People in small homes need to reach high cupboards and also need a spare seat. They want one piece of furniture for both: a folding two-step stool that stays out all day, looks at home beside a table, and has a first step that folds away when it isn't wanted. A sitter must be able to draw the heels back under the seat. Older users will open and close the step, so one hand must do it, with no catch to find.

It is used daily indoors, in kitchens and halls, on hard floors, and is wiped with a damp cloth. It is sold assembled. EN 14183 for household step stools applies, with its 150 kg rating.

We are a general furniture maker. We saw, mould, rout, turn, bend, laminate, upholster, weld light tube and coat. Our suppliers offer timber, boards, tube, castings, plastic mouldings and standard fittings.

| Item | Target or limit |
|---|---|
| Yearly volume | 20,000 |
| Factory cost | 24 euros at most |
| Top step, which is also the seat | 400 to 550 mm high |
| Each rise | 280 mm at most |
| Flat area of top step, between rounded edges | at least 340 x 180 mm |
| Flat area of first step, with nothing above it | at least 270 x 130 mm |
| Floor space with the step away | 550 x 450 mm at most |
| Anything between the legs, ahead of the seat's edge, step away | 80 mm at most |
| Load on either step, also with one foot off centre | 1,500 N |
| Sideways give at the top under 300 N | 6 mm at most |
| Hand force to move the step | 20 N at most |
| Mass | 5.5 kg at most |

**Design reasoning**

**What the loads and the sitter ask**

Two equal rises suit the height range: I set the top at 487 mm and the first step at 243 mm, so the rises are 243 and 244 mm. The hard load is 1,500 N from one foot near a corner. On the top step's extreme corner it puts about 0.82 x 0.96 x 1,500 = 1,180 N on one leg. A sideways push of 300 N tests the joints more than the bars.

**Where the first step goes**

A fixed first step is simplest and could fit the floor space. But its 130 mm of clear tread must lie ahead of the seat, and the sitter allows only 80 mm there. A sliding step clears the front, but its two runners would each have to carry about half of 1,500 N at full reach, and such runners work against the cost aim.

I choose a step with two short legs of its own, hung on two pivots between the front legs. Open, it stands on the floor. Half a turn up and over lays it upside down inside the frame, on a ledge. The furthest thing between the legs is then a cross rail, 56 mm ahead of the seat's edge.

**Getting the step's feet under the top**

The pivot axis is 187 mm up and 132 mm ahead of the stool's middle. The toes sweep a radius of 263 mm and peak at 450 mm, 20 mm below the underside of the top.

Upright side frames would give the step the same gap all the way up, but the base would be no wider than the top. I lean the frames inward by 4.5° and the legs toward each other by 12°. The base is 455 x 388 mm under a 400 x 218 mm top, so a foot on the top's edge stays inside it.

The price is a narrow throat. The front legs are 385 mm apart at the pivots, but the bearers under the top are only about 304 mm apart where the toes pass. The step's legs and arms are therefore 292 mm wide overall. This leaves 5 mm a side after end play, and a 44 mm block bridges each gap between leg and arm.

**One material, one main thickness**

Welded tube would need coating and separate treads. Solid beech would also carry the loads. I take laminated bamboo, bought as pressed panels and battens. Legs, rails and arms are all 20 mm thick, which limits sawing and waste and serves the cost aim. The treads are 17 mm thick: at 20 mm the stool would weigh 5.7 kg, 0.2 kg over the limit.

With 1,500 N midway along the 304 mm between the bearers, the top tread takes 114 N·m. Even if only its front half carried this, 109 mm wide and 14.5 mm thick under the grooves, that is 30 MPa along the grain, against a bending strength of about 85 MPa. The treads' screws bite 13 mm and leave 4 mm of wood above their points. A foot's 1,500 N on the lower tread's rear edge, 9.5 mm past the arms' bearing, pulls the two front screws with 95 N each. At only 5 MPa around its 8 mm of full thread, a screw holds 500 N.

Legs are 45 x 20 mm. Three rails join each pair: 35 mm high at the top, 45 mm in the middle and 43 mm at the floor. A bearer inside each top rail takes the tread's screws.

**Holding the frames square**

A stretcher joins the middle rails and carries the ledge for the stowed step. A 40 x 20 mm rail on edge joins the bearers, and a 45 x 20 mm rail joins the front legs below the pivots.

I estimate 53 N·m in the front rail's joint under the 300 N push. Over 20.5 mm, from the tenon's middle to the shoulder's edge, that is 2.6 kN on 900 mm² of glued cheek, or 2.9 MPa. I allow about 6 MPa.

The front rail is also the open stop. The arms clear it by 2 mm when the step stands on the floor. Lift the stool and the step can sink at most 4.9°, onto it; set the stool down and the step rises level again. No latch is needed.

**A pivot that doesn't clamp wood**

With one foot 48 mm ahead of the axis and 100 mm off centre, the pivots take 0.71 x 1,500 N, and the nearer one 0.87 of that: 920 N.

A bolt clamping leg and arm would change the play whenever the wood moved. Instead the arm turns on a steel sleeve, 10 mm in diameter and 85 mm long, seated in the block. An M6 bolt and lock nut tighten on the sleeve alone. At 4 N·m they press it with 3.3 kN, or 72 MPa. The step keeps 1.4 mm of end play.

The load acts 12.7 mm outside the seat, which gives 920/44 x (4 + 6 x 12.7/44) = 120 N per mm at the seat's mouth, or 12 MPa on the bamboo. Taking the lever 10 mm further in, the sleeve sees at most 920 N x 22.7 mm on 81.7 mm³, or 256 MPa in bending.

A foot at the tread's flat rear edge, 6 mm ahead of the axis, is worse: the nearer pivot takes 0.96 x 0.87 x 1,500 = 1,250 N. That makes 16 MPa on the bamboo and, with the clamping, about 420 MPa in the sleeve. Its free-cutting steel yields at about 440 MPa cold drawn, and far lower as rolled, so the sleeve needs a stronger steel or a larger diameter.

**The step itself**

Arms 59 mm high run from the step legs to the pivots. If 1,300 N lands on one arm midway along the 165 mm between foot and pivot, the moment is 54 N·m. Even with a screw's 10 mm counterbore taken through the full height, that is 9.3 MPa against a bending strength of about 85 MPa.

The step weighs about 1.7 dm³ x 0.70 = 1.2 kg, or 12 N. Its centre is 87 mm from the axis and the front edge is 162 mm away, so the hand lifts about 7 N.

**Making 20,000 a year**

- **Treads:** routed from panel, underside first. The edges have an 8 mm radius and the grooves run right out at the ends.
- **Legs:** sawn at compound angles, then mortised, rounded and bored in jigs. Mortises are round-ended, to suit a router.
- **Side rails, bearers and cross rails:** sawn from moulded or bevelled strip, then rounded and tenoned or mortised. Tenons are 7.8 mm thick in 8 mm mortises.
- **Step legs and arms:** sawn, routed and drilled.
- **Pivot blocks:** sawn, faced square to the axis and bored.
- **Finish:** clear lacquer, with glue faces kept bare.

Bolts, sleeves, nuts, steel and nylon washers, 4 x 50 mm screws and 6 x 25 mm beech dowels are bought. None needs its own tooling.

**Order of assembly**

1. Glue three rails between each pair of legs.
2. Dowel and glue a bearer inside each top rail and a block onto each front leg.
3. Join the two frames with the stretcher and the two cross rails, clamped on a flat table.
4. Screw on the top from below.
5. Glue each step leg to its arm, join the arms with their cross rail and screw on the lower tread.
6. Set the step between the blocks. Add nylon washers, sleeves, bolts, steel washers and nuts.

**Check against the brief**

| Target | Verdict |
|---|---|
| 20,000 a year | Not shown; jigs and stock fittings suit it, but the working time per stool has to be worked out |
| Cost | Not costed; one main stock thickness, bought fittings and two pivots instead of runners serve it, but parts and work must still be priced, brake and foot pads included |
| Top height | Met, 487 mm |
| Rises | Met, 243 and 244 mm |
| Flat top area | Met, 384 x 202 mm |
| Flat first step area | Met, 304 x 148 mm, all ahead of the top |
| Floor space | Met, 455 x 388 mm |
| Ahead of the seat | Met, 56 mm |
| 1,500 N on either step, EN 14183 | To be tested; the stresses worked above reach at most 30 MPa in the bamboo, but in the sleeve bending and clamping add up to about 420 MPa, so it must be strengthened first |
| Sideways give | To be tested; estimate 3.4 to 4.2 mm |
| Hand force | Met, about 7 N, or at most 14 N with the brake |
| Mass | Not shown: 7.5 dm³ x 0.70 plus 0.15 kg of fittings is 5.4 kg, without lacquer, foot pads and brake; to be weighed |
| Daily use, hard floors, damp cloth | Not shown: the feet are bare lacquered bamboo and need non-slip pads, which must still let the sunken step slide level; grip, pivot wear and lacquer to be tested |

The front cross rail weighs 0.25 kg. Without it the stool would come to about 5.4 kg even with 20 mm treads, but the frames would lose a brace and the step its stop, so I keep it. The thinner treads save 14 dm² x 0.03 dm x 0.70 = 0.29 kg instead, at the price of a second thickness. The stool must be weighed before release, since bamboo at 0.72 instead of 0.70 would already put it over the limit. If it is over, the rails or the stretcher must be slimmed.

Besides the sleeve and the feet, three weak spots remain. The swinging step can pinch a finger under the top or at either stop, so safety for the fingers is still missed. Before release the pivots must be braked by sprung friction, weaker than the step's weight, so that the step sinks gently and never hangs just above the floor, where it would drop under a foot. The springs have still to be worked out: the weight turns the step with about 12 N x 87 mm = 1.0 N·m, and the friction of both pivots together must stay below that, also when the wood swells. A trial must show that neither a sinking step nor one pushed by hand can hurt a finger. The brake adds at most another 7 N to the hand force, 14 N in all, and adds cost and some mass. The model doesn't have it yet. Only about 8 mm of wood lies beyond the legs' end mortises; if it splits in trial joints, those tenons must be narrower. The arms pass the front cross rail with just 2 mm open and 2.7 mm stowed, so the pivot holes need a good jig.

design.py (build123d, millimetres) builds the pieces and their assembly, and ends with product, the parts list, where each made piece names the folder of its shop programs. Its other words: bodies: what moves as one, the first standing still; joins: how the copies of a body hold; joints: a tree, each at 0 in the pose drawn; holds_by: the pair that keeps a setting, or hand, or load; lifted: off the floor for this move; stops: copies that meet at the end of a range; order: each copy with the way it comes from, and how far; show: about six seconds of the product at work; carries: the load of its use; yearly: how many are made in a year; spec: the ratings, loads, sizes and flows of such a product.

FILE: design.py
"""Bamboo two-step stool. The lower step swings in by half a turn on two bolted sleeves.

x runs from front to rear, y across, z up. hand is -1 for the right side (y < 0) and +1 for the left.
"""
from collections import namedtuple
from math import acos, asin, atan2, cos, degrees, hypot, radians, sin, tan

from build123d import *


WIDTH, DEPTH, HEIGHT = 455, 390, 487
STOCK_T = 20  # thickness of legs, rails and arms
LEG_W = 45
LEAN, SPLAY = 12, 4.5  # the legs lean toward each other, the side frames inward
OUTER_R, INNER_R, RAIL_R = 4, 1, 2  # outer and inner leg edges, rail edges; the inner easing runs on past the joints

# Treads
TREAD_T, TREAD_EDGE_R, TREAD_CORNER_R = 17, 8, 12
TOP_L, TOP_W, TOP_GROOVES, TOP_GROOVE_DEPTH = 400, 218, 5, 2.5
LOWER_L, LOWER_W, LOWER_GROOVES, LOWER_GROOVE_DEPTH = 320, 164, 3, 1.5
LOWER_X, LOWER_Z = -212, 243  # middle of its upper face
GROOVE_PITCH, GROOVE_D = 36, 12.7

# Side rails; heights are measured up the side frame
BOTTOM_H, MIDDLE_H, TOP_H = 43, 45, 35
MIDDLE_AT = 103  # lower edge of the middle rail
RAIL_TOP_R = 6  # upper edges of the middle and bottom rails
BEARER_L, BEARER_H = 160, 43

# Cross rails: one under each tread, and one between the front legs, which stops the open step
CROSS_H, FRONT_CROSS_H = 40, 45
FRONT_RAIL_DROP, FRONT_RAIL_AHEAD = 26, 8.5  # its upper edge below the pivot, its middle ahead of the legs' centre line

# Stretcher, whose ledge stops the stowed step
STRETCHER_X, STRETCHER_Z = 30, 108  # middle of its underside
STRETCHER_W, LEDGE_H, LEDGE_R = 55, 20, 6
RIB_W, RIB_H, RIB_R = 20, 32, 8

# Step
STEP_W, STEP_LEAN = 292, 9
STEP_FOOT_X = -297  # middle of the foot
ARM_H = 59
ARM_SLOPE = 40  # from the arm's round end up to the tread; stowed, it clears the front cross rail
STEP_RAIL_X = -195

# Glued round-edged tenons, square to their shoulders
TENON_T, GLUE_GAP, MORTISE_EXTRA = 8, 0.2, 1
LONG_TENON, SHORT_TENON, THROUGH_TENON = 24, 15, 19.5  # into an edge, into a face, through a bearer
RAIL_TENON_W, TOP_TENON_W, ARM_TENON_W, STRETCHER_TENON_W, FRONT_TENON_W = 28, 18, 38, 36, 38
BOTTOM_TENON_AT, TOP_TENON_AT, ARM_TENON_AT, STRETCHER_TENON_AT, TWIN_AT = 22, 13, 26, 11, 19  # above the lower edge
TWIN_W, TWIN_PITCH = 18, 19  # twin tenons lie flat, so that their cheeks meet the long grain of bearer and arm
FRONT_TENON_AHEAD = 11  # of the leg's centre line, clear of the middle rail's mortise

# Two fluted dowels locate each bearer and each pivot block
DOWEL_D, DOWEL_L, DOWEL_CHAMFER = 6, 25, 0.8
DOWEL_HOLE, DOWEL_DEPTH = 6.1, 13
BEARER_DOWEL_PITCH, BLOCK_DOWEL_PITCH = 64, 32

# Pivot: the arm turns on a steel sleeve that is seated in a block on the leg. The sleeve runs on through the leg to the head
# of an M6 furniture connector bolt, so the nut tightens on steel alone
PIVOT_Z = 187
BOLT_D, BOLT_L, BOLT_THREAD = 6, 95, 20  # lengths
HEAD_D, HEAD_H, SOCKET_AF = 13, 2.5, 4
RECESS_D, RECESS_DEPTH = 14, 3
SLEEVE_SEAT, PIVOT_HOLE = 10.1, 10.5  # in the block; in leg and arm
BLOCK_W, BLOCK_H = 35, 46  # as sawn
BLOCK_RISE, BLOCK_SLOPE = 60, 45  # its upper end
SLEEVE_D, SLEEVE_BORE, SLEEVE_L = 10, 6.4, 85
END_PLAY = 1.4  # of the step between its washers
WASHER_BORE, WASHER_D, WASHER_T = 6.4, 18, 1.6  # ISO 7093 M6
NYLON_BORE, NYLON_D, NYLON_T = 10.5, 20, 2  # nylon washer M10
NUT_AF, NUT_H, NUT_COLLAR_D, NUT_TOTAL = 10, 5.2, 9.4, 7  # ISO 7040 M6

# Countersunk wood screws 4 x 50 hold the treads from below
SCREW_D, SCREW_L, SCREW_HEAD_D, SCREW_BITE = 4, 50, 8, 13
CLEARANCE_D, COUNTERBORE_D, PILOT_D, PILOT_DEPTH = 4.5, 10, 2.8, 13
TOP_SCREW_X, TOP_SCREW_Y = 54, 163
ARM_SCREW_PITCH = 56

HANDS = (-1, 1)
TOP_UNDER, LOWER_UNDER = HEIGHT - TREAD_T, LOWER_Z - TREAD_T
FRAME_H = TOP_UNDER / cos(radians(SPLAY))
FOOT_X = DEPTH / 2 - LEG_W / 2 / cos(radians(LEAN))
FOOT_Y = WIDTH / 2 - STOCK_T / 2 / cos(radians(SPLAY))
PIVOT_X = -FOOT_X + PIVOT_Z / cos(radians(SPLAY)) * tan(radians(LEAN))  # on the leg's centre line
LEG_OUTER_Y = WIDTH / 2 - PIVOT_Z * tan(radians(SPLAY))  # at the pivot
HEAD_Y = LEG_OUTER_Y - RECESS_DEPTH
LEG_INNER_Y = LEG_OUTER_Y - STOCK_T / cos(radians(SPLAY))
BLOCK_Y = (STEP_W + END_PLAY) / 2 + NYLON_T
SLEEVE_Y = HEAD_Y - SLEEVE_L
ARM_Y = (STEP_W - STOCK_T) / 2
ARM_TOP = LOWER_UNDER - PIVOT_Z
ARM_END_R = ARM_H - ARM_TOP  # about the pivot
NUT_Y = SLEEVE_Y - WASHER_T
TOP_SCREWS = [(x * TOP_SCREW_X, hand * TOP_SCREW_Y) for hand in HANDS for x in (-1, 1)]
ARM_SCREW_X = [STEP_RAIL_X + x * ARM_SCREW_PITCH / 2 for x in (-1, 1)]
LOWER_SCREWS = [(x, hand * ARM_Y) for hand in HANDS for x in ARM_SCREW_X]
LOWER_PILOTS = [(x - LOWER_X, y) for x, y in LOWER_SCREWS]

# The step turns until the tread's rounded front edge lies on the ledge
NOSE_X, NOSE_Z = PIVOT_X - (LOWER_X - LOWER_W / 2 + TREAD_EDGE_R), LOWER_Z - TREAD_EDGE_R - PIVOT_Z
NOSE_DROP = PIVOT_Z - (STRETCHER_Z + LEDGE_H + TREAD_EDGE_R)
STOWED = 180 + degrees(asin(NOSE_DROP / hypot(NOSE_X, NOSE_Z)) - atan2(NOSE_Z, NOSE_X))

# When the stool is lifted, the open step sinks until its arms lie on the front cross rail's rounded edge
EDGE_AHEAD, EDGE_DROP = FRONT_RAIL_AHEAD + STOCK_T / 2 - RAIL_R, FRONT_RAIL_DROP + RAIL_R
CARRIED = LEAN + degrees(atan2(EDGE_AHEAD, EDGE_DROP) - acos((ARM_END_R + RAIL_R) / hypot(EDGE_AHEAD, EDGE_DROP)))

# Places. Every bar lies along its own x; a side frame has y up its slope and z outward.
FRAME = {hand: Rot(0, 0, 90 + 90 * hand) * Pos(0, -FOOT_Y, 0) * Rot(90 - SPLAY, 0, 0) for hand in HANDS}
LEG_IN_FRAME = {side: Pos(side * FOOT_X, 0, 0) * Rot(0, 0, 90 + side * LEAN) for side in (-1, 1)}
MIDDLE_IN_FRAME = Pos(0, MIDDLE_AT, 0)
TOP_IN_FRAME = Pos(0, FRAME_H - TOP_H, 0)
BEARER_IN_FRAME = Pos(0, FRAME_H + STOCK_T * tan(radians(SPLAY)) - BEARER_H, -STOCK_T)
STRETCHER = Pos(STRETCHER_X, 0, STRETCHER_Z) * Rot(0, 0, -90)
TOP_CROSS = Pos(0, 0, TOP_UNDER - CROSS_H / 2) * Rot(0, 0, -90)
STEP_CROSS = Pos(STEP_RAIL_X, 0, LOWER_UNDER - CROSS_H / 2) * Rot(0, 0, -90)
LEANING = Pos(PIVOT_X, 0, PIVOT_Z) * Rot(0, LEAN, 0)  # on the pivot axis, with z up the front legs
FRONT_CROSS = LEANING * Pos(-FRONT_RAIL_AHEAD, 0, -FRONT_RAIL_DROP - FRONT_CROSS_H / 2) * Rot(0, 0, -90)
FRONT_LEG = {hand: FRAME[hand] * LEG_IN_FRAME[hand] for hand in HANDS}
STEP_LEG = {hand: Pos(STEP_FOOT_X, hand * ARM_Y, 0) * Rot(90, 0, 90 - STEP_LEAN) for hand in HANDS}
ARM = {hand: Pos(PIVOT_X, hand * ARM_Y, PIVOT_Z) * Rot(90, 0, 0) for hand in HANDS}
FLOOR, UNDER_TOP, UNDER_LOWER = Plane.XY, Plane.XY.offset(TOP_UNDER), Plane.XY.offset(LOWER_UNDER)


def local(place, plane):
    """A plane in the coordinates of the piece that stands at place."""
    return Plane(place.inverse() * plane.location)


def on_pivot(hand, y):
    """The plane across the pivot axis at y from the middle, facing outward."""
    return Plane((PIVOT_X, hand * y, PIVOT_Z), x_dir=(1, 0, 0), z_dir=(0, hand, 0))


def block_place(hand):
    """A pivot block lies along the leg's inner face, its own z pointing inward and its top centred on the pivot axis."""
    along = Plane(FRONT_LEG[hand])
    foot = on_pivot(hand, BLOCK_Y).origin + along.z_dir * (LEG_INNER_Y - BLOCK_Y) * cos(radians(SPLAY))
    return Plane(foot, x_dir=along.x_dir, z_dir=-along.z_dir).location


def dowel_pair(middle, pitch):
    return [middle * Pos(x * pitch / 2, 0, 0) for x in (-1, 1)]


BLOCK = {hand: block_place(hand) for hand in HANDS}
BLOCK_ENDS = {hand: (local(BLOCK[hand], -Plane(LEANING).offset(-FRONT_RAIL_DROP)),
                     Plane(Pos(BLOCK_RISE, 0, 0) * Rot(0, 90 - BLOCK_SLOPE, 0))) for hand in HANDS}
BLOCK_DOWELS = {hand: dowel_pair(Location(on_pivot(hand, LEG_INNER_Y).origin, FRONT_LEG[hand].orientation), BLOCK_DOWEL_PITCH)
                for hand in HANDS}
BEARER_DOWELS = {hand: dowel_pair(FRAME[hand] * TOP_IN_FRAME * Pos(0, TOP_H / 2, -STOCK_T / 2), BEARER_DOWEL_PITCH) for hand in HANDS}


class TenonJoint(namedtuple("TenonJoint", "shoulder width length pegs", defaults=[1])):
    """A mortise and tenon, single or twin. The tenon stands on the shoulder plane, its width along that plane's x."""

    def on(self, place):
        return self._replace(shoulder=local(place, self.shoulder))

    def peg(self, gap, length):
        with BuildPart() as peg:
            with BuildSketch(self.shoulder):
                with GridLocations(0, TWIN_PITCH, 1, self.pegs):
                    SlotOverall(self.width - gap, TENON_T - gap)
            extrude(amount=length)
        return peg.part

    def tenon(self):
        return self.peg(GLUE_GAP, self.length)

    def mortise(self):
        return self.peg(0, self.length + MORTISE_EXTRA)


def edge_joint(leg, side, lean, height, width):
    """A joint in the inner edge of a leg, at a height above its foot."""
    along = height / cos(radians(lean)) + LEG_W / 2 * tan(radians(lean))
    shoulder = Plane((along, side * LEG_W / 2, 0), x_dir=(1, 0, 0), z_dir=(0, -side, 0))
    return TenonJoint(Plane(leg * shoulder.location), width, LONG_TENON)


def face_joint(bar, middle, *sizes):
    """A joint along the grain in the inner face of a frame's bar, for a cross member whose tenons lie in line with middle."""
    face = Plane(bar).offset(-STOCK_T / 2)
    return TenonJoint(face.shift_origin(Axis(middle.position, (0, 1, 0))), *sizes)


# Joints of a side frame in its own coordinates, the others in the stool's
BOTTOM_JOINT, MIDDLE_JOINT, TOP_JOINT = (
    {side: edge_joint(LEG_IN_FRAME[side], side, LEAN, height, width) for side in (-1, 1)}
    for height, width in ((BOTTOM_TENON_AT, RAIL_TENON_W), (MIDDLE_AT + MIDDLE_H / 2, RAIL_TENON_W),
                          (FRAME_H - TOP_H + TOP_TENON_AT, TOP_TENON_W)))
STRETCHER_JOINT = {hand: face_joint(FRAME[hand], STRETCHER * Pos(0, 0, STRETCHER_TENON_AT), STRETCHER_TENON_W, SHORT_TENON)
                   for hand in HANDS}
TOP_CROSS_JOINT = {hand: face_joint(FRAME[hand] * BEARER_IN_FRAME, TOP_CROSS * Pos(0, 0, TWIN_AT - CROSS_H / 2),
                                    TWIN_W, THROUGH_TENON, 2) for hand in HANDS}
FRONT_CROSS_JOINT = {hand: face_joint(FRONT_LEG[hand], FRONT_CROSS * Pos(0, FRONT_RAIL_AHEAD - FRONT_TENON_AHEAD, 0),
                                      FRONT_TENON_W, SHORT_TENON) for hand in HANDS}
ARM_JOINT = {hand: edge_joint(STEP_LEG[hand], -1, STEP_LEAN, LOWER_UNDER - ARM_H + ARM_TENON_AT, ARM_TENON_W) for hand in HANDS}
STEP_CROSS_JOINT = {hand: TenonJoint(Plane((STEP_RAIL_X, hand * (ARM_Y - STOCK_T / 2), LOWER_UNDER - CROSS_H + TWIN_AT),
                                           x_dir=(1, 0, 0), z_dir=(0, hand, 0)), TWIN_W, SHORT_TENON, 2) for hand in HANDS}


def strip(height, bevel):
    """Corners of a section whose upper (bevel = 1) or lower (-1) edge lies level in the leaning frame."""
    half = STOCK_T / 2
    rise = half * tan(radians(SPLAY))
    low, high = rise * (bevel < 0), rise * (bevel > 0)
    return [(low, -half), (height + high, -half), (height - high, half), (-low, half)]


def bevelled_section(height, bevel, radius=RAIL_R):
    with BuildSketch() as section:
        Polygon(*strip(height, bevel), align=None)
        corners = section.vertices().sort_by(Axis.X)
        fillet(corners[:2] if bevel > 0 else corners[2:], radius)
    return section.sketch


def rail(section, joints, place):
    """A bar of that section between two shoulders, with a tenon on each."""
    with BuildPart() as bar:
        with BuildSketch(Plane.YZ):
            add(section)
        extrude(amount=WIDTH / 2, both=True)
        for joint in joints.values():
            split(bisect_by=joint.on(place).shoulder, keep=Keep.BOTTOM)
        add([joint.on(place).tenon() for joint in joints.values()])
    return bar.part


def screw_hole(depth):
    """Clearance hole, countersink and counterbore for a screw that points up into a tread at z = 0."""
    head = SCREW_BITE - SCREW_L
    with BuildPart() as hole:
        with BuildSketch(Plane.XZ):
            Polygon((0, -depth), (COUNTERBORE_D / 2, -depth), (COUNTERBORE_D / 2, head - (COUNTERBORE_D - SCREW_HEAD_D) / 2),
                    (CLEARANCE_D / 2, head + (SCREW_HEAD_D - CLEARANCE_D) / 2), (CLEARANCE_D / 2, 1), (0, 1), align=None)
        revolve(axis=Axis.Z)
    return hole.part


def dowel_holes(dowels, place):
    """The holes for those dowels, in the piece that stands at place."""
    with BuildPart() as holes:
        with Locations(*[place.inverse() * dowel for dowel in dowels]):
            Cylinder(DOWEL_HOLE / 2, 2 * DOWEL_DEPTH)
    return holes.part


def tread(length, width, grooves, groove_depth, screws):
    with BuildPart() as board:
        with BuildSketch():
            RectangleRounded(width, length, TREAD_CORNER_R)
        extrude(amount=TREAD_T)
        fillet(board.edges().filter_by(Plane.XY), TREAD_EDGE_R)
        with BuildSketch(Plane.XZ):
            with Locations((0, TREAD_T + GROOVE_D / 2 - groove_depth)), GridLocations(GROOVE_PITCH, 0, grooves, 1):
                Circle(GROOVE_D / 2)
        extrude(amount=length, both=True, mode=Mode.SUBTRACT)
        with BuildSketch():
            with Locations(*screws):
                Circle(PILOT_D / 2)
        extrude(amount=PILOT_DEPTH, mode=Mode.SUBTRACT)
    return board.part


def make_top_tread():
    return tread(TOP_L, TOP_W, TOP_GROOVES, TOP_GROOVE_DEPTH, TOP_SCREWS)


def make_lower_tread():
    return tread(LOWER_L, LOWER_W, LOWER_GROOVES, LOWER_GROOVE_DEPTH, LOWER_PILOTS)


def leg(hand, side):
    """A main leg on one side of its frame, cut level at the floor and under the top tread."""
    place = FRAME[hand] * LEG_IN_FRAME[side]
    with BuildPart() as bar:
        Box(3 * HEIGHT, LEG_W, STOCK_T)
        split(bisect_by=local(place, FLOOR), keep=Keep.TOP)
        split(bisect_by=local(place, UNDER_TOP), keep=Keep.BOTTOM)
        outer = bar.faces().filter_by(Axis.Y).sort_by(Axis.Y)[::side][0]
        fillet(outer.edges().sort_by(Axis.X)[:3], OUTER_R)
        inner = bar.faces().filter_by(Axis.Y).sort_by(Axis.Y)[::side][-1]
        fillet(inner.edges().filter_by(Axis.X), INNER_R)
        add([joint[side].on(LEG_IN_FRAME[side]).mortise() for joint in (BOTTOM_JOINT, MIDDLE_JOINT, TOP_JOINT)], mode=Mode.SUBTRACT)
    return bar.part


def front_leg(hand):
    place = FRONT_LEG[hand]
    with BuildPart() as bar:
        add(leg(hand, hand))
        add(FRONT_CROSS_JOINT[hand].on(place).mortise(), mode=Mode.SUBTRACT)
        add(dowel_holes(BLOCK_DOWELS[hand], place), mode=Mode.SUBTRACT)
        for diameter, depth in ((RECESS_D, STOCK_T), (PIVOT_HOLE, -STOCK_T)):
            with BuildSketch(local(place, on_pivot(hand, HEAD_Y))):
                Circle(diameter / 2)
            extrude(amount=depth, mode=Mode.SUBTRACT)
    return bar.part


def make_front_leg_right():
    return front_leg(-1)


def make_front_leg_left():
    return front_leg(1)


def make_rear_leg_right():
    return leg(-1, 1)


def make_rear_leg_left():
    return leg(1, -1)


def make_bottom_rail():
    return rail(bevelled_section(BOTTOM_H, -1, RAIL_TOP_R), BOTTOM_JOINT, Location())


def make_top_rail():
    with BuildPart() as bar:
        add(rail(bevelled_section(TOP_H, 1), TOP_JOINT, TOP_IN_FRAME))
        add(dowel_holes(BEARER_DOWELS[-1], FRAME[-1] * TOP_IN_FRAME), mode=Mode.SUBTRACT)
    return bar.part


def middle_rail(hand):
    with BuildSketch() as section:
        Rectangle(MIDDLE_H, STOCK_T, align=(Align.MIN, Align.CENTER))
        fillet(section.vertices().group_by(Axis.X)[0], RAIL_R)
        fillet(section.vertices().group_by(Axis.X)[-1], RAIL_TOP_R)
    with BuildPart() as bar:
        add(rail(section.sketch, MIDDLE_JOINT, MIDDLE_IN_FRAME))
        add(STRETCHER_JOINT[hand].on(FRAME[hand] * MIDDLE_IN_FRAME).mortise(), mode=Mode.SUBTRACT)
    return bar.part


def make_middle_rail_right():
    return middle_rail(-1)


def make_middle_rail_left():
    return middle_rail(1)


def make_bearer():
    """Dowelled and glued inside a top rail and across both legs; it takes the cross rail and the screws of the top tread."""
    place = FRAME[-1] * BEARER_IN_FRAME
    with BuildPart() as bar:
        with BuildSketch(Plane.YZ):
            add(bevelled_section(BEARER_H, 1))
        extrude(amount=BEARER_L / 2, both=True)
        add(TOP_CROSS_JOINT[-1].on(place).mortise(), mode=Mode.SUBTRACT)
        add(dowel_holes(BEARER_DOWELS[-1], place), mode=Mode.SUBTRACT)
        with Locations(*[place.inverse() * Pos(x, y, TOP_UNDER) for x, y in TOP_SCREWS[:2]]):
            add(screw_hole(SCREW_L), mode=Mode.SUBTRACT)
    return bar.part


def make_stretcher():
    with BuildSketch() as section:
        Rectangle(STRETCHER_W, LEDGE_H, align=(Align.CENTER, Align.MIN))
        with Locations((STRETCHER_W / 2, 0)):
            Rectangle(RIB_W, RIB_H, align=(Align.MAX, Align.MIN))
        fillet(section.vertices().group_by(Axis.Y)[-1], RIB_R)
        fillet(section.vertices().group_by(Axis.X)[0].sort_by(Axis.Y)[-1], LEDGE_R)
        fillet(section.vertices().group_by(Axis.Y)[0], RAIL_R)
    return rail(section.sketch, STRETCHER_JOINT, STRETCHER)


def cross_rail(height, joints, place):
    with BuildSketch() as section:
        RectangleRounded(STOCK_T, height, RAIL_R)
    return rail(section.sketch, joints, place)


def make_top_cross_rail():
    return cross_rail(CROSS_H, TOP_CROSS_JOINT, TOP_CROSS)


def make_front_cross_rail():
    return cross_rail(FRONT_CROSS_H, FRONT_CROSS_JOINT, FRONT_CROSS)


def make_step_cross_rail():
    return cross_rail(CROSS_H, STEP_CROSS_JOINT, STEP_CROSS)


def make_step_leg():
    length, skew = LOWER_UNDER / cos(radians(STEP_LEAN)), LEG_W / 2 * tan(radians(STEP_LEAN))
    with BuildPart() as bar:
        with BuildSketch(Plane.YZ) as section:
            Rectangle(LEG_W, STOCK_T)
            fillet(section.vertices().group_by(Axis.X)[-1], OUTER_R)
            fillet(section.vertices().group_by(Axis.X)[0], INNER_R)
        extrude(amount=HEIGHT, both=True)
        with BuildSketch() as outline:
            Polygon((skew, -LEG_W / 2), (length + skew, -LEG_W / 2), (length - skew, LEG_W / 2), (-skew, LEG_W / 2), align=None)
            fillet(outline.vertices().sort_by(Axis.X)[:2], OUTER_R)
        extrude(amount=STOCK_T, both=True, mode=Mode.INTERSECT)
        add(ARM_JOINT[-1].on(STEP_LEG[-1]).mortise(), mode=Mode.SUBTRACT)
    return bar.part


def arm_end(offset=0):
    """The arm's outline, from its upper edge down the slope and round the pivot to its lower edge."""
    top, r, slope = ARM_TOP + offset, ARM_END_R + offset, radians(ARM_SLOPE)
    return ((r - top * cos(slope)) / sin(slope), top), (r * sin(slope), r * cos(slope)), (0, -r)

def step_arm(hand):
    joint = ARM_JOINT[hand].on(ARM[hand])
    knee, tangent, heel = arm_end()
    with BuildPart() as bar:
        with BuildSketch():
            with BuildLine():
                Polyline(heel, (-LOWER_W, -ARM_END_R), (-LOWER_W, ARM_TOP), knee, tangent)
                ThreePointArc(tangent, (ARM_END_R, 0), heel)
            make_face()
        extrude(amount=STOCK_T / 2, both=True)
        fillet(bar.edges().filter_by(Plane.XY) - bar.edges().group_by(Axis.X)[0], RAIL_R)
        split(bisect_by=joint.shoulder, keep=Keep.BOTTOM)
        add(joint.tenon())
        add(STEP_CROSS_JOINT[hand].on(ARM[hand]).mortise(), mode=Mode.SUBTRACT)
        Hole(PIVOT_HOLE / 2)
        with Locations(*[ARM[hand].inverse() * Pos(x, hand * ARM_Y, LOWER_UNDER) for x in ARM_SCREW_X]):
            add(screw_hole(ARM_H), mode=Mode.SUBTRACT)
    return bar.part


def make_step_arm_right():
    return step_arm(-1)


def make_step_arm_left():
    return step_arm(1)


def pivot_block(hand):
    """Stands on the front cross rail and bridges leg and arm: the step is narrow enough to swing up between the bearers."""
    top = local(BLOCK[hand], on_pivot(hand, BLOCK_Y))
    with BuildPart() as block:
        with BuildSketch(Plane.YZ):
            RectangleRounded(BLOCK_W, BLOCK_H, RAIL_R, align=(Align.CENTER, Align.MIN))
        extrude(amount=2 * BLOCK_RISE, both=True)
        for end in BLOCK_ENDS[hand]:
            split(bisect_by=end, keep=Keep.BOTTOM)
        split(bisect_by=top, keep=Keep.TOP)
        with BuildSketch(top):
            Circle(SLEEVE_SEAT / 2)
        extrude(amount=BLOCK_H, mode=Mode.SUBTRACT)
        add(dowel_holes(BLOCK_DOWELS[hand], BLOCK[hand]), mode=Mode.SUBTRACT)
    return block.part


def make_pivot_block_right():
    return pivot_block(-1)

def make_pivot_block_left():
    return pivot_block(1)


def make_dowel():
    with BuildPart() as dowel:
        Cylinder(DOWEL_D / 2, DOWEL_L)
        chamfer(dowel.edges().filter_by(GeomType.CIRCLE), DOWEL_CHAMFER)
    return dowel.part


def make_pivot_bolt():
    with BuildPart() as bolt:
        Cylinder(HEAD_D / 2, HEAD_H, align=(Align.CENTER, Align.CENTER, Align.MIN))
        fillet(bolt.edges().sort_by(Axis.Z)[-1], HEAD_H / 2)
        Cylinder(BOLT_D / 2, BOLT_L, align=(Align.CENTER, Align.CENTER, Align.MAX))
        with BuildSketch(Plane.XY.offset(HEAD_H)):
            RegularPolygon(SOCKET_AF / 2, 6, major_radius=False)
        extrude(amount=-SOCKET_AF, mode=Mode.SUBTRACT)
    return bolt.part


def ring(diameter, bore, length):
    with BuildPart() as part:
        Cylinder(diameter / 2, length, align=(Align.CENTER, Align.CENTER, Align.MIN))
        Hole(bore / 2)
    return part.part


def make_sleeve():
    return ring(SLEEVE_D, SLEEVE_BORE, SLEEVE_L)


def make_washer():
    return ring(WASHER_D, WASHER_BORE, WASHER_T)


def make_nylon_washer():
    return ring(NYLON_D, NYLON_BORE, NYLON_T)


def make_lock_nut():
    with BuildPart() as nut:
        with BuildSketch():
            RegularPolygon(NUT_AF / 2, 6, major_radius=False)
        extrude(amount=NUT_H)
        Cylinder(NUT_COLLAR_D / 2, NUT_TOTAL, align=(Align.CENTER, Align.CENTER, Align.MIN))
        Hole(BOLT_D / 2)
    return nut.part


def make_tread_screw():
    with BuildPart() as screw:
        with BuildSketch(Plane.XZ):
            Polygon((0, 0), (0, -SCREW_L), (SCREW_D / 2, 1.2 * SCREW_D - SCREW_L),
                    (SCREW_D / 2, (SCREW_D - SCREW_HEAD_D) / 2), (SCREW_HEAD_D / 2, 0), align=None)
        revolve(axis=Axis.Z)
    return screw.part


if __name__ == "__main__":
    top_rail, bottom_rail, bearer, step_leg = make_top_rail(), make_bottom_rail(), make_bearer(), make_step_leg()
    bolt, sleeve, nut, dowel = make_pivot_bolt(), make_sleeve(), make_lock_nut(), make_dowel()
    washer, nylon_washer, screw = make_washer(), make_nylon_washer(), make_tread_screw()
    upward = Pos(0, 0, SCREW_BITE - SCREW_L) * Rot(180, 0, 0)
    assembly = Compound(children=[
        Pos(0, 0, TOP_UNDER) * make_top_tread(),  # Top tread-1
        FRONT_LEG[-1] * make_front_leg_right(),  # Front leg right-1
        FRONT_LEG[1] * make_front_leg_left(),  # Front leg left-1
        FRAME[-1] * LEG_IN_FRAME[1] * make_rear_leg_right(),  # Rear leg right-1
        FRAME[1] * LEG_IN_FRAME[-1] * make_rear_leg_left(),  # Rear leg left-1
        *[FRAME[hand] * TOP_IN_FRAME * top_rail for hand in HANDS],  # Top rail
        FRAME[-1] * MIDDLE_IN_FRAME * make_middle_rail_right(),  # Middle rail right-1
        FRAME[1] * MIDDLE_IN_FRAME * make_middle_rail_left(),  # Middle rail left-1
        *[FRAME[hand] * bottom_rail for hand in HANDS],  # Bottom rail
        *[FRAME[hand] * BEARER_IN_FRAME * bearer for hand in HANDS],  # Bearer
        STRETCHER * make_stretcher(),  # Stretcher-1
        TOP_CROSS * make_top_cross_rail(),  # Top cross rail-1
        FRONT_CROSS * make_front_cross_rail(),  # Front cross rail-1
        BLOCK[-1] * make_pivot_block_right(),  # Pivot block right-1
        BLOCK[1] * make_pivot_block_left(),  # Pivot block left-1
        *[place * dowel for hand in HANDS for place in BEARER_DOWELS[hand] + BLOCK_DOWELS[hand]],  # Dowel
        Pos(LOWER_X, 0, LOWER_UNDER) * make_lower_tread(),  # Lower tread-1
        *[STEP_LEG[hand] * step_leg for hand in HANDS],  # Step leg
        ARM[-1] * make_step_arm_right(),  # Step arm right-1
        ARM[1] * make_step_arm_left(),  # Step arm left-1
        STEP_CROSS * make_step_cross_rail(),  # Step cross rail-1
        *[on_pivot(hand, HEAD_Y).location * bolt for hand in HANDS],  # Pivot bolt
        *[on_pivot(hand, SLEEVE_Y).location * sleeve for hand in HANDS],  # Sleeve
        *[on_pivot(hand, BLOCK_Y - NYLON_T).location * nylon_washer for hand in HANDS],  # Nylon washer
        *[on_pivot(hand, NUT_Y).location * washer for hand in HANDS],  # Washer
        *[on_pivot(hand, NUT_Y).location * Rot(180, 0, 0) * nut for hand in HANDS],  # Lock nut
        *[Pos(x, y, TOP_UNDER) * upward * screw for x, y in TOP_SCREWS],  # Tread screw
        *[Pos(x, y, LOWER_UNDER) * upward * screw for x, y in LOWER_SCREWS],  # Tread screw
    ])

SIDES = ((-1, "right", 1), (1, "left", 2))  # hand, its name, the number of its copies
BAMBOO = ["Top tread", "Lower tread", "Top rail", "Bottom rail", "Bearer", "Stretcher", "Step leg",
          "Top cross rail", "Front cross rail", "Step cross rail",
          *[f"{piece} {name}" for piece in ("Front leg", "Rear leg", "Middle rail", "Step arm", "Pivot block") for _, name, _ in SIDES]]


def dowel_names(n):
    """Of one side: the bearer's two, then the block's."""
    return [f"Dowel-{4 * n - k}" for k in (3, 2, 1, 0)]


def glue_joints(name, n):
    legs, rails = (f"Front leg {name}-1", f"Rear leg {name}-1"), (f"Top rail-{n}", f"Middle rail {name}-1", f"Bottom rail-{n}")
    pairs = [(one, other) for one in (*rails, f"Bearer-{n}") for other in legs]
    bearer, block = (f"Bearer-{n}", rails[0]), (f"Pivot block {name}-1", legs[0])
    pairs += [bearer, block, *[("Front cross rail-1", piece) for piece in block], ("Stretcher-1", rails[1]),
              ("Top cross rail-1", f"Bearer-{n}"), (f"Step arm {name}-1", f"Step leg-{n}"), ("Step cross rail-1", f"Step arm {name}-1")]
    pairs += [(dowel, piece) for dowel, joined in zip(dowel_names(n), (bearer, bearer, block, block)) for piece in joined]
    return [[*pair, "glue"] for pair in pairs]


def frame_steps(hand, name, n):
    front, rear = (Plane(FRAME[hand] * TOP_JOINT[side].shoulder.location).z_dir for side in (hand, -hand))
    return {"group": f"{name} frame", "steps": [
        {"put": [f"Rear leg {name}-1"]},
        {"put": [f"Top rail-{n}", f"Middle rail {name}-1", f"Bottom rail-{n}"], "from": -rear, "travel": 40},
        {"put": [f"Front leg {name}-1"], "from": front, "travel": 40},
        {"put": dowel_names(n), "from": -Plane(FRAME[hand]).z_dir, "travel": 30},
        {"put": [f"Bearer-{n}", f"Pivot block {name}-1"], "from": -Plane(FRAME[hand]).z_dir, "travel": 30}]}


def step_side_steps(hand, name, n):
    return {"group": f"{name} step side", "steps": [
        {"put": [f"Step arm {name}-1"]},
        {"put": [f"Step leg-{n}"], "from": ARM_JOINT[hand].shoulder.z_dir, "travel": 40}]}


def pivot_steps(hand, n):
    return [{"put": [f"Nylon washer-{n}"], "from": [1, 0, 0], "travel": 35},
            {"put": [f"Sleeve-{n}"], "from": [0, hand, 0], "travel": SLEEVE_L + 10},
            {"put": [f"Pivot bolt-{n}"], "from": [0, hand, 0], "travel": BOLT_L + 10},
            {"put": [f"Washer-{n}"], "from": [0, -hand, 0], "travel": 25},
            {"put": [f"Lock nut-{n}"], "from": [0, -hand, 0], "travel": 25}]


product = {
    "name": "Bamboo two-step stool",
    "yearly": 20000,
    "pieces": {
        # Laminated bamboo. The glued frame and step are lacquered whole; each piece lists that coat with its glue faces masked
        **{name: {"folder": name.lower().replace(" ", "_"), "material": "bamboo", "finish": "bamboo"} for name in BAMBOO},
        "Pivot bolt": {"bought": "furniture connector bolt M6x95, flat head 13, hexagon socket 4", "material": "cold-heading steel C10C",
                       "finish": "zinc steel", "grams": 23,
                       "threads": [{"male": True, "d": BOLT_D, "pitch": 1, "from": [0, 0, BOLT_THREAD - BOLT_L], "to": [0, 0, -BOLT_L]}]},
        "Sleeve": {"bought": "steel spacer sleeve 10 x 6.4 x 85", "material": "free-cutting steel 11SMnPb30", "finish": "zinc steel", "grams": 31},
        "Nylon washer": {"bought": "NYLON M10"},
        "Washer": {"bought": "large washer ISO 7093 M6, 6.4 x 18 x 1.6", "material": "steel DC01", "finish": "zinc steel", "grams": 2.8},
        "Lock nut": {"bought": "ISO7040 M6"},
        "Dowel": {"bought": "fluted beech dowel 6 x 25", "material": "beech", "finish": "beech", "grams": 0.5},
        "Tread screw": {"bought": "WOOD 4x50"}},
    "bodies": {"frame": ["Top tread-1"],
               "step": ["Lower tread-1", "Step leg-1", "Step leg-2", "Step arm right-1", "Step arm left-1", "Step cross rail-1",
                        *[f"Tread screw-{n}" for n in range(5, 9)]]},
    "joins": [join for _, name, n in SIDES for join in glue_joints(name, n)],
    # At 0 the step stands on the floor, clear of the front cross rail; only with the stool lifted does it sink onto that
    "joints": [{"name": "swing", "type": "hinge", "on": "frame", "moves": "step", "at": [PIVOT_X, 0, PIVOT_Z], "axis": [0, 1, 0],
                "range": [CARRIED, STOWED], "holds_by": "hand", "lifted": True}],
    "stops": [*[{"joint": "swing", "at": CARRIED, "between": [f"Step arm {name}-1", "Front cross rail-1"]} for _, name, _ in SIDES],
              {"joint": "swing", "at": STOWED, "between": ["Lower tread-1", "Stretcher-1"]}],
    "order": [
        *[frame_steps(*side) for side in SIDES],
        {"put": ["@right frame"]},
        {"put": ["Stretcher-1", "Top cross rail-1", "Front cross rail-1"], "from": -Plane(FRAME[-1]).z_dir, "travel": 40},
        {"put": ["@left frame"], "from": Plane(FRAME[1]).z_dir, "travel": 60},
        {"put": ["Top tread-1"], "from": [0, 0, 1], "travel": 40},
        {"put": [f"Tread screw-{n}" for n in range(1, 5)], "from": [0, 0, -1], "travel": 70},
        *[step_side_steps(*side) for side in SIDES],
        {"group": "step", "steps": [
            {"put": ["@right step side"]},
            {"put": ["Step cross rail-1"], "from": [0, 1, 0], "travel": 40},
            {"put": ["@left step side"], "from": [0, 1, 0], "travel": 40},
            {"put": ["Lower tread-1"], "from": [0, 0, 1], "travel": 40},
            {"put": [f"Tread screw-{n}" for n in range(5, 9)], "from": [0, 0, -1], "travel": 85}]},
        {"put": ["@step"], "from": [-1, 0, 0], "travel": 120},
        *[step for hand, _, n in SIDES for step in pivot_steps(hand, n)]],
    "show": [{"move": {"swing": STOWED}, "seconds": 2.5}, {"move": {"swing": STOWED}, "seconds": 1}, {"move": {"swing": 0}, "seconds": 2.5}],
    "carries": [{"on": ["Top tread-1"], "newtons": 1500}, {"on": ["Lower tread-1"], "newtons": 1500}],
    "spec": {"size": [None, WIDTH, HEIGHT], "grams": 5400,
             "loads": [{"on": "Lower tread-1", "newtons": 1500, "way": [0, 0, -1], "at": [-180, -100, LOWER_Z]}]},  # one foot, close to a pivot
}
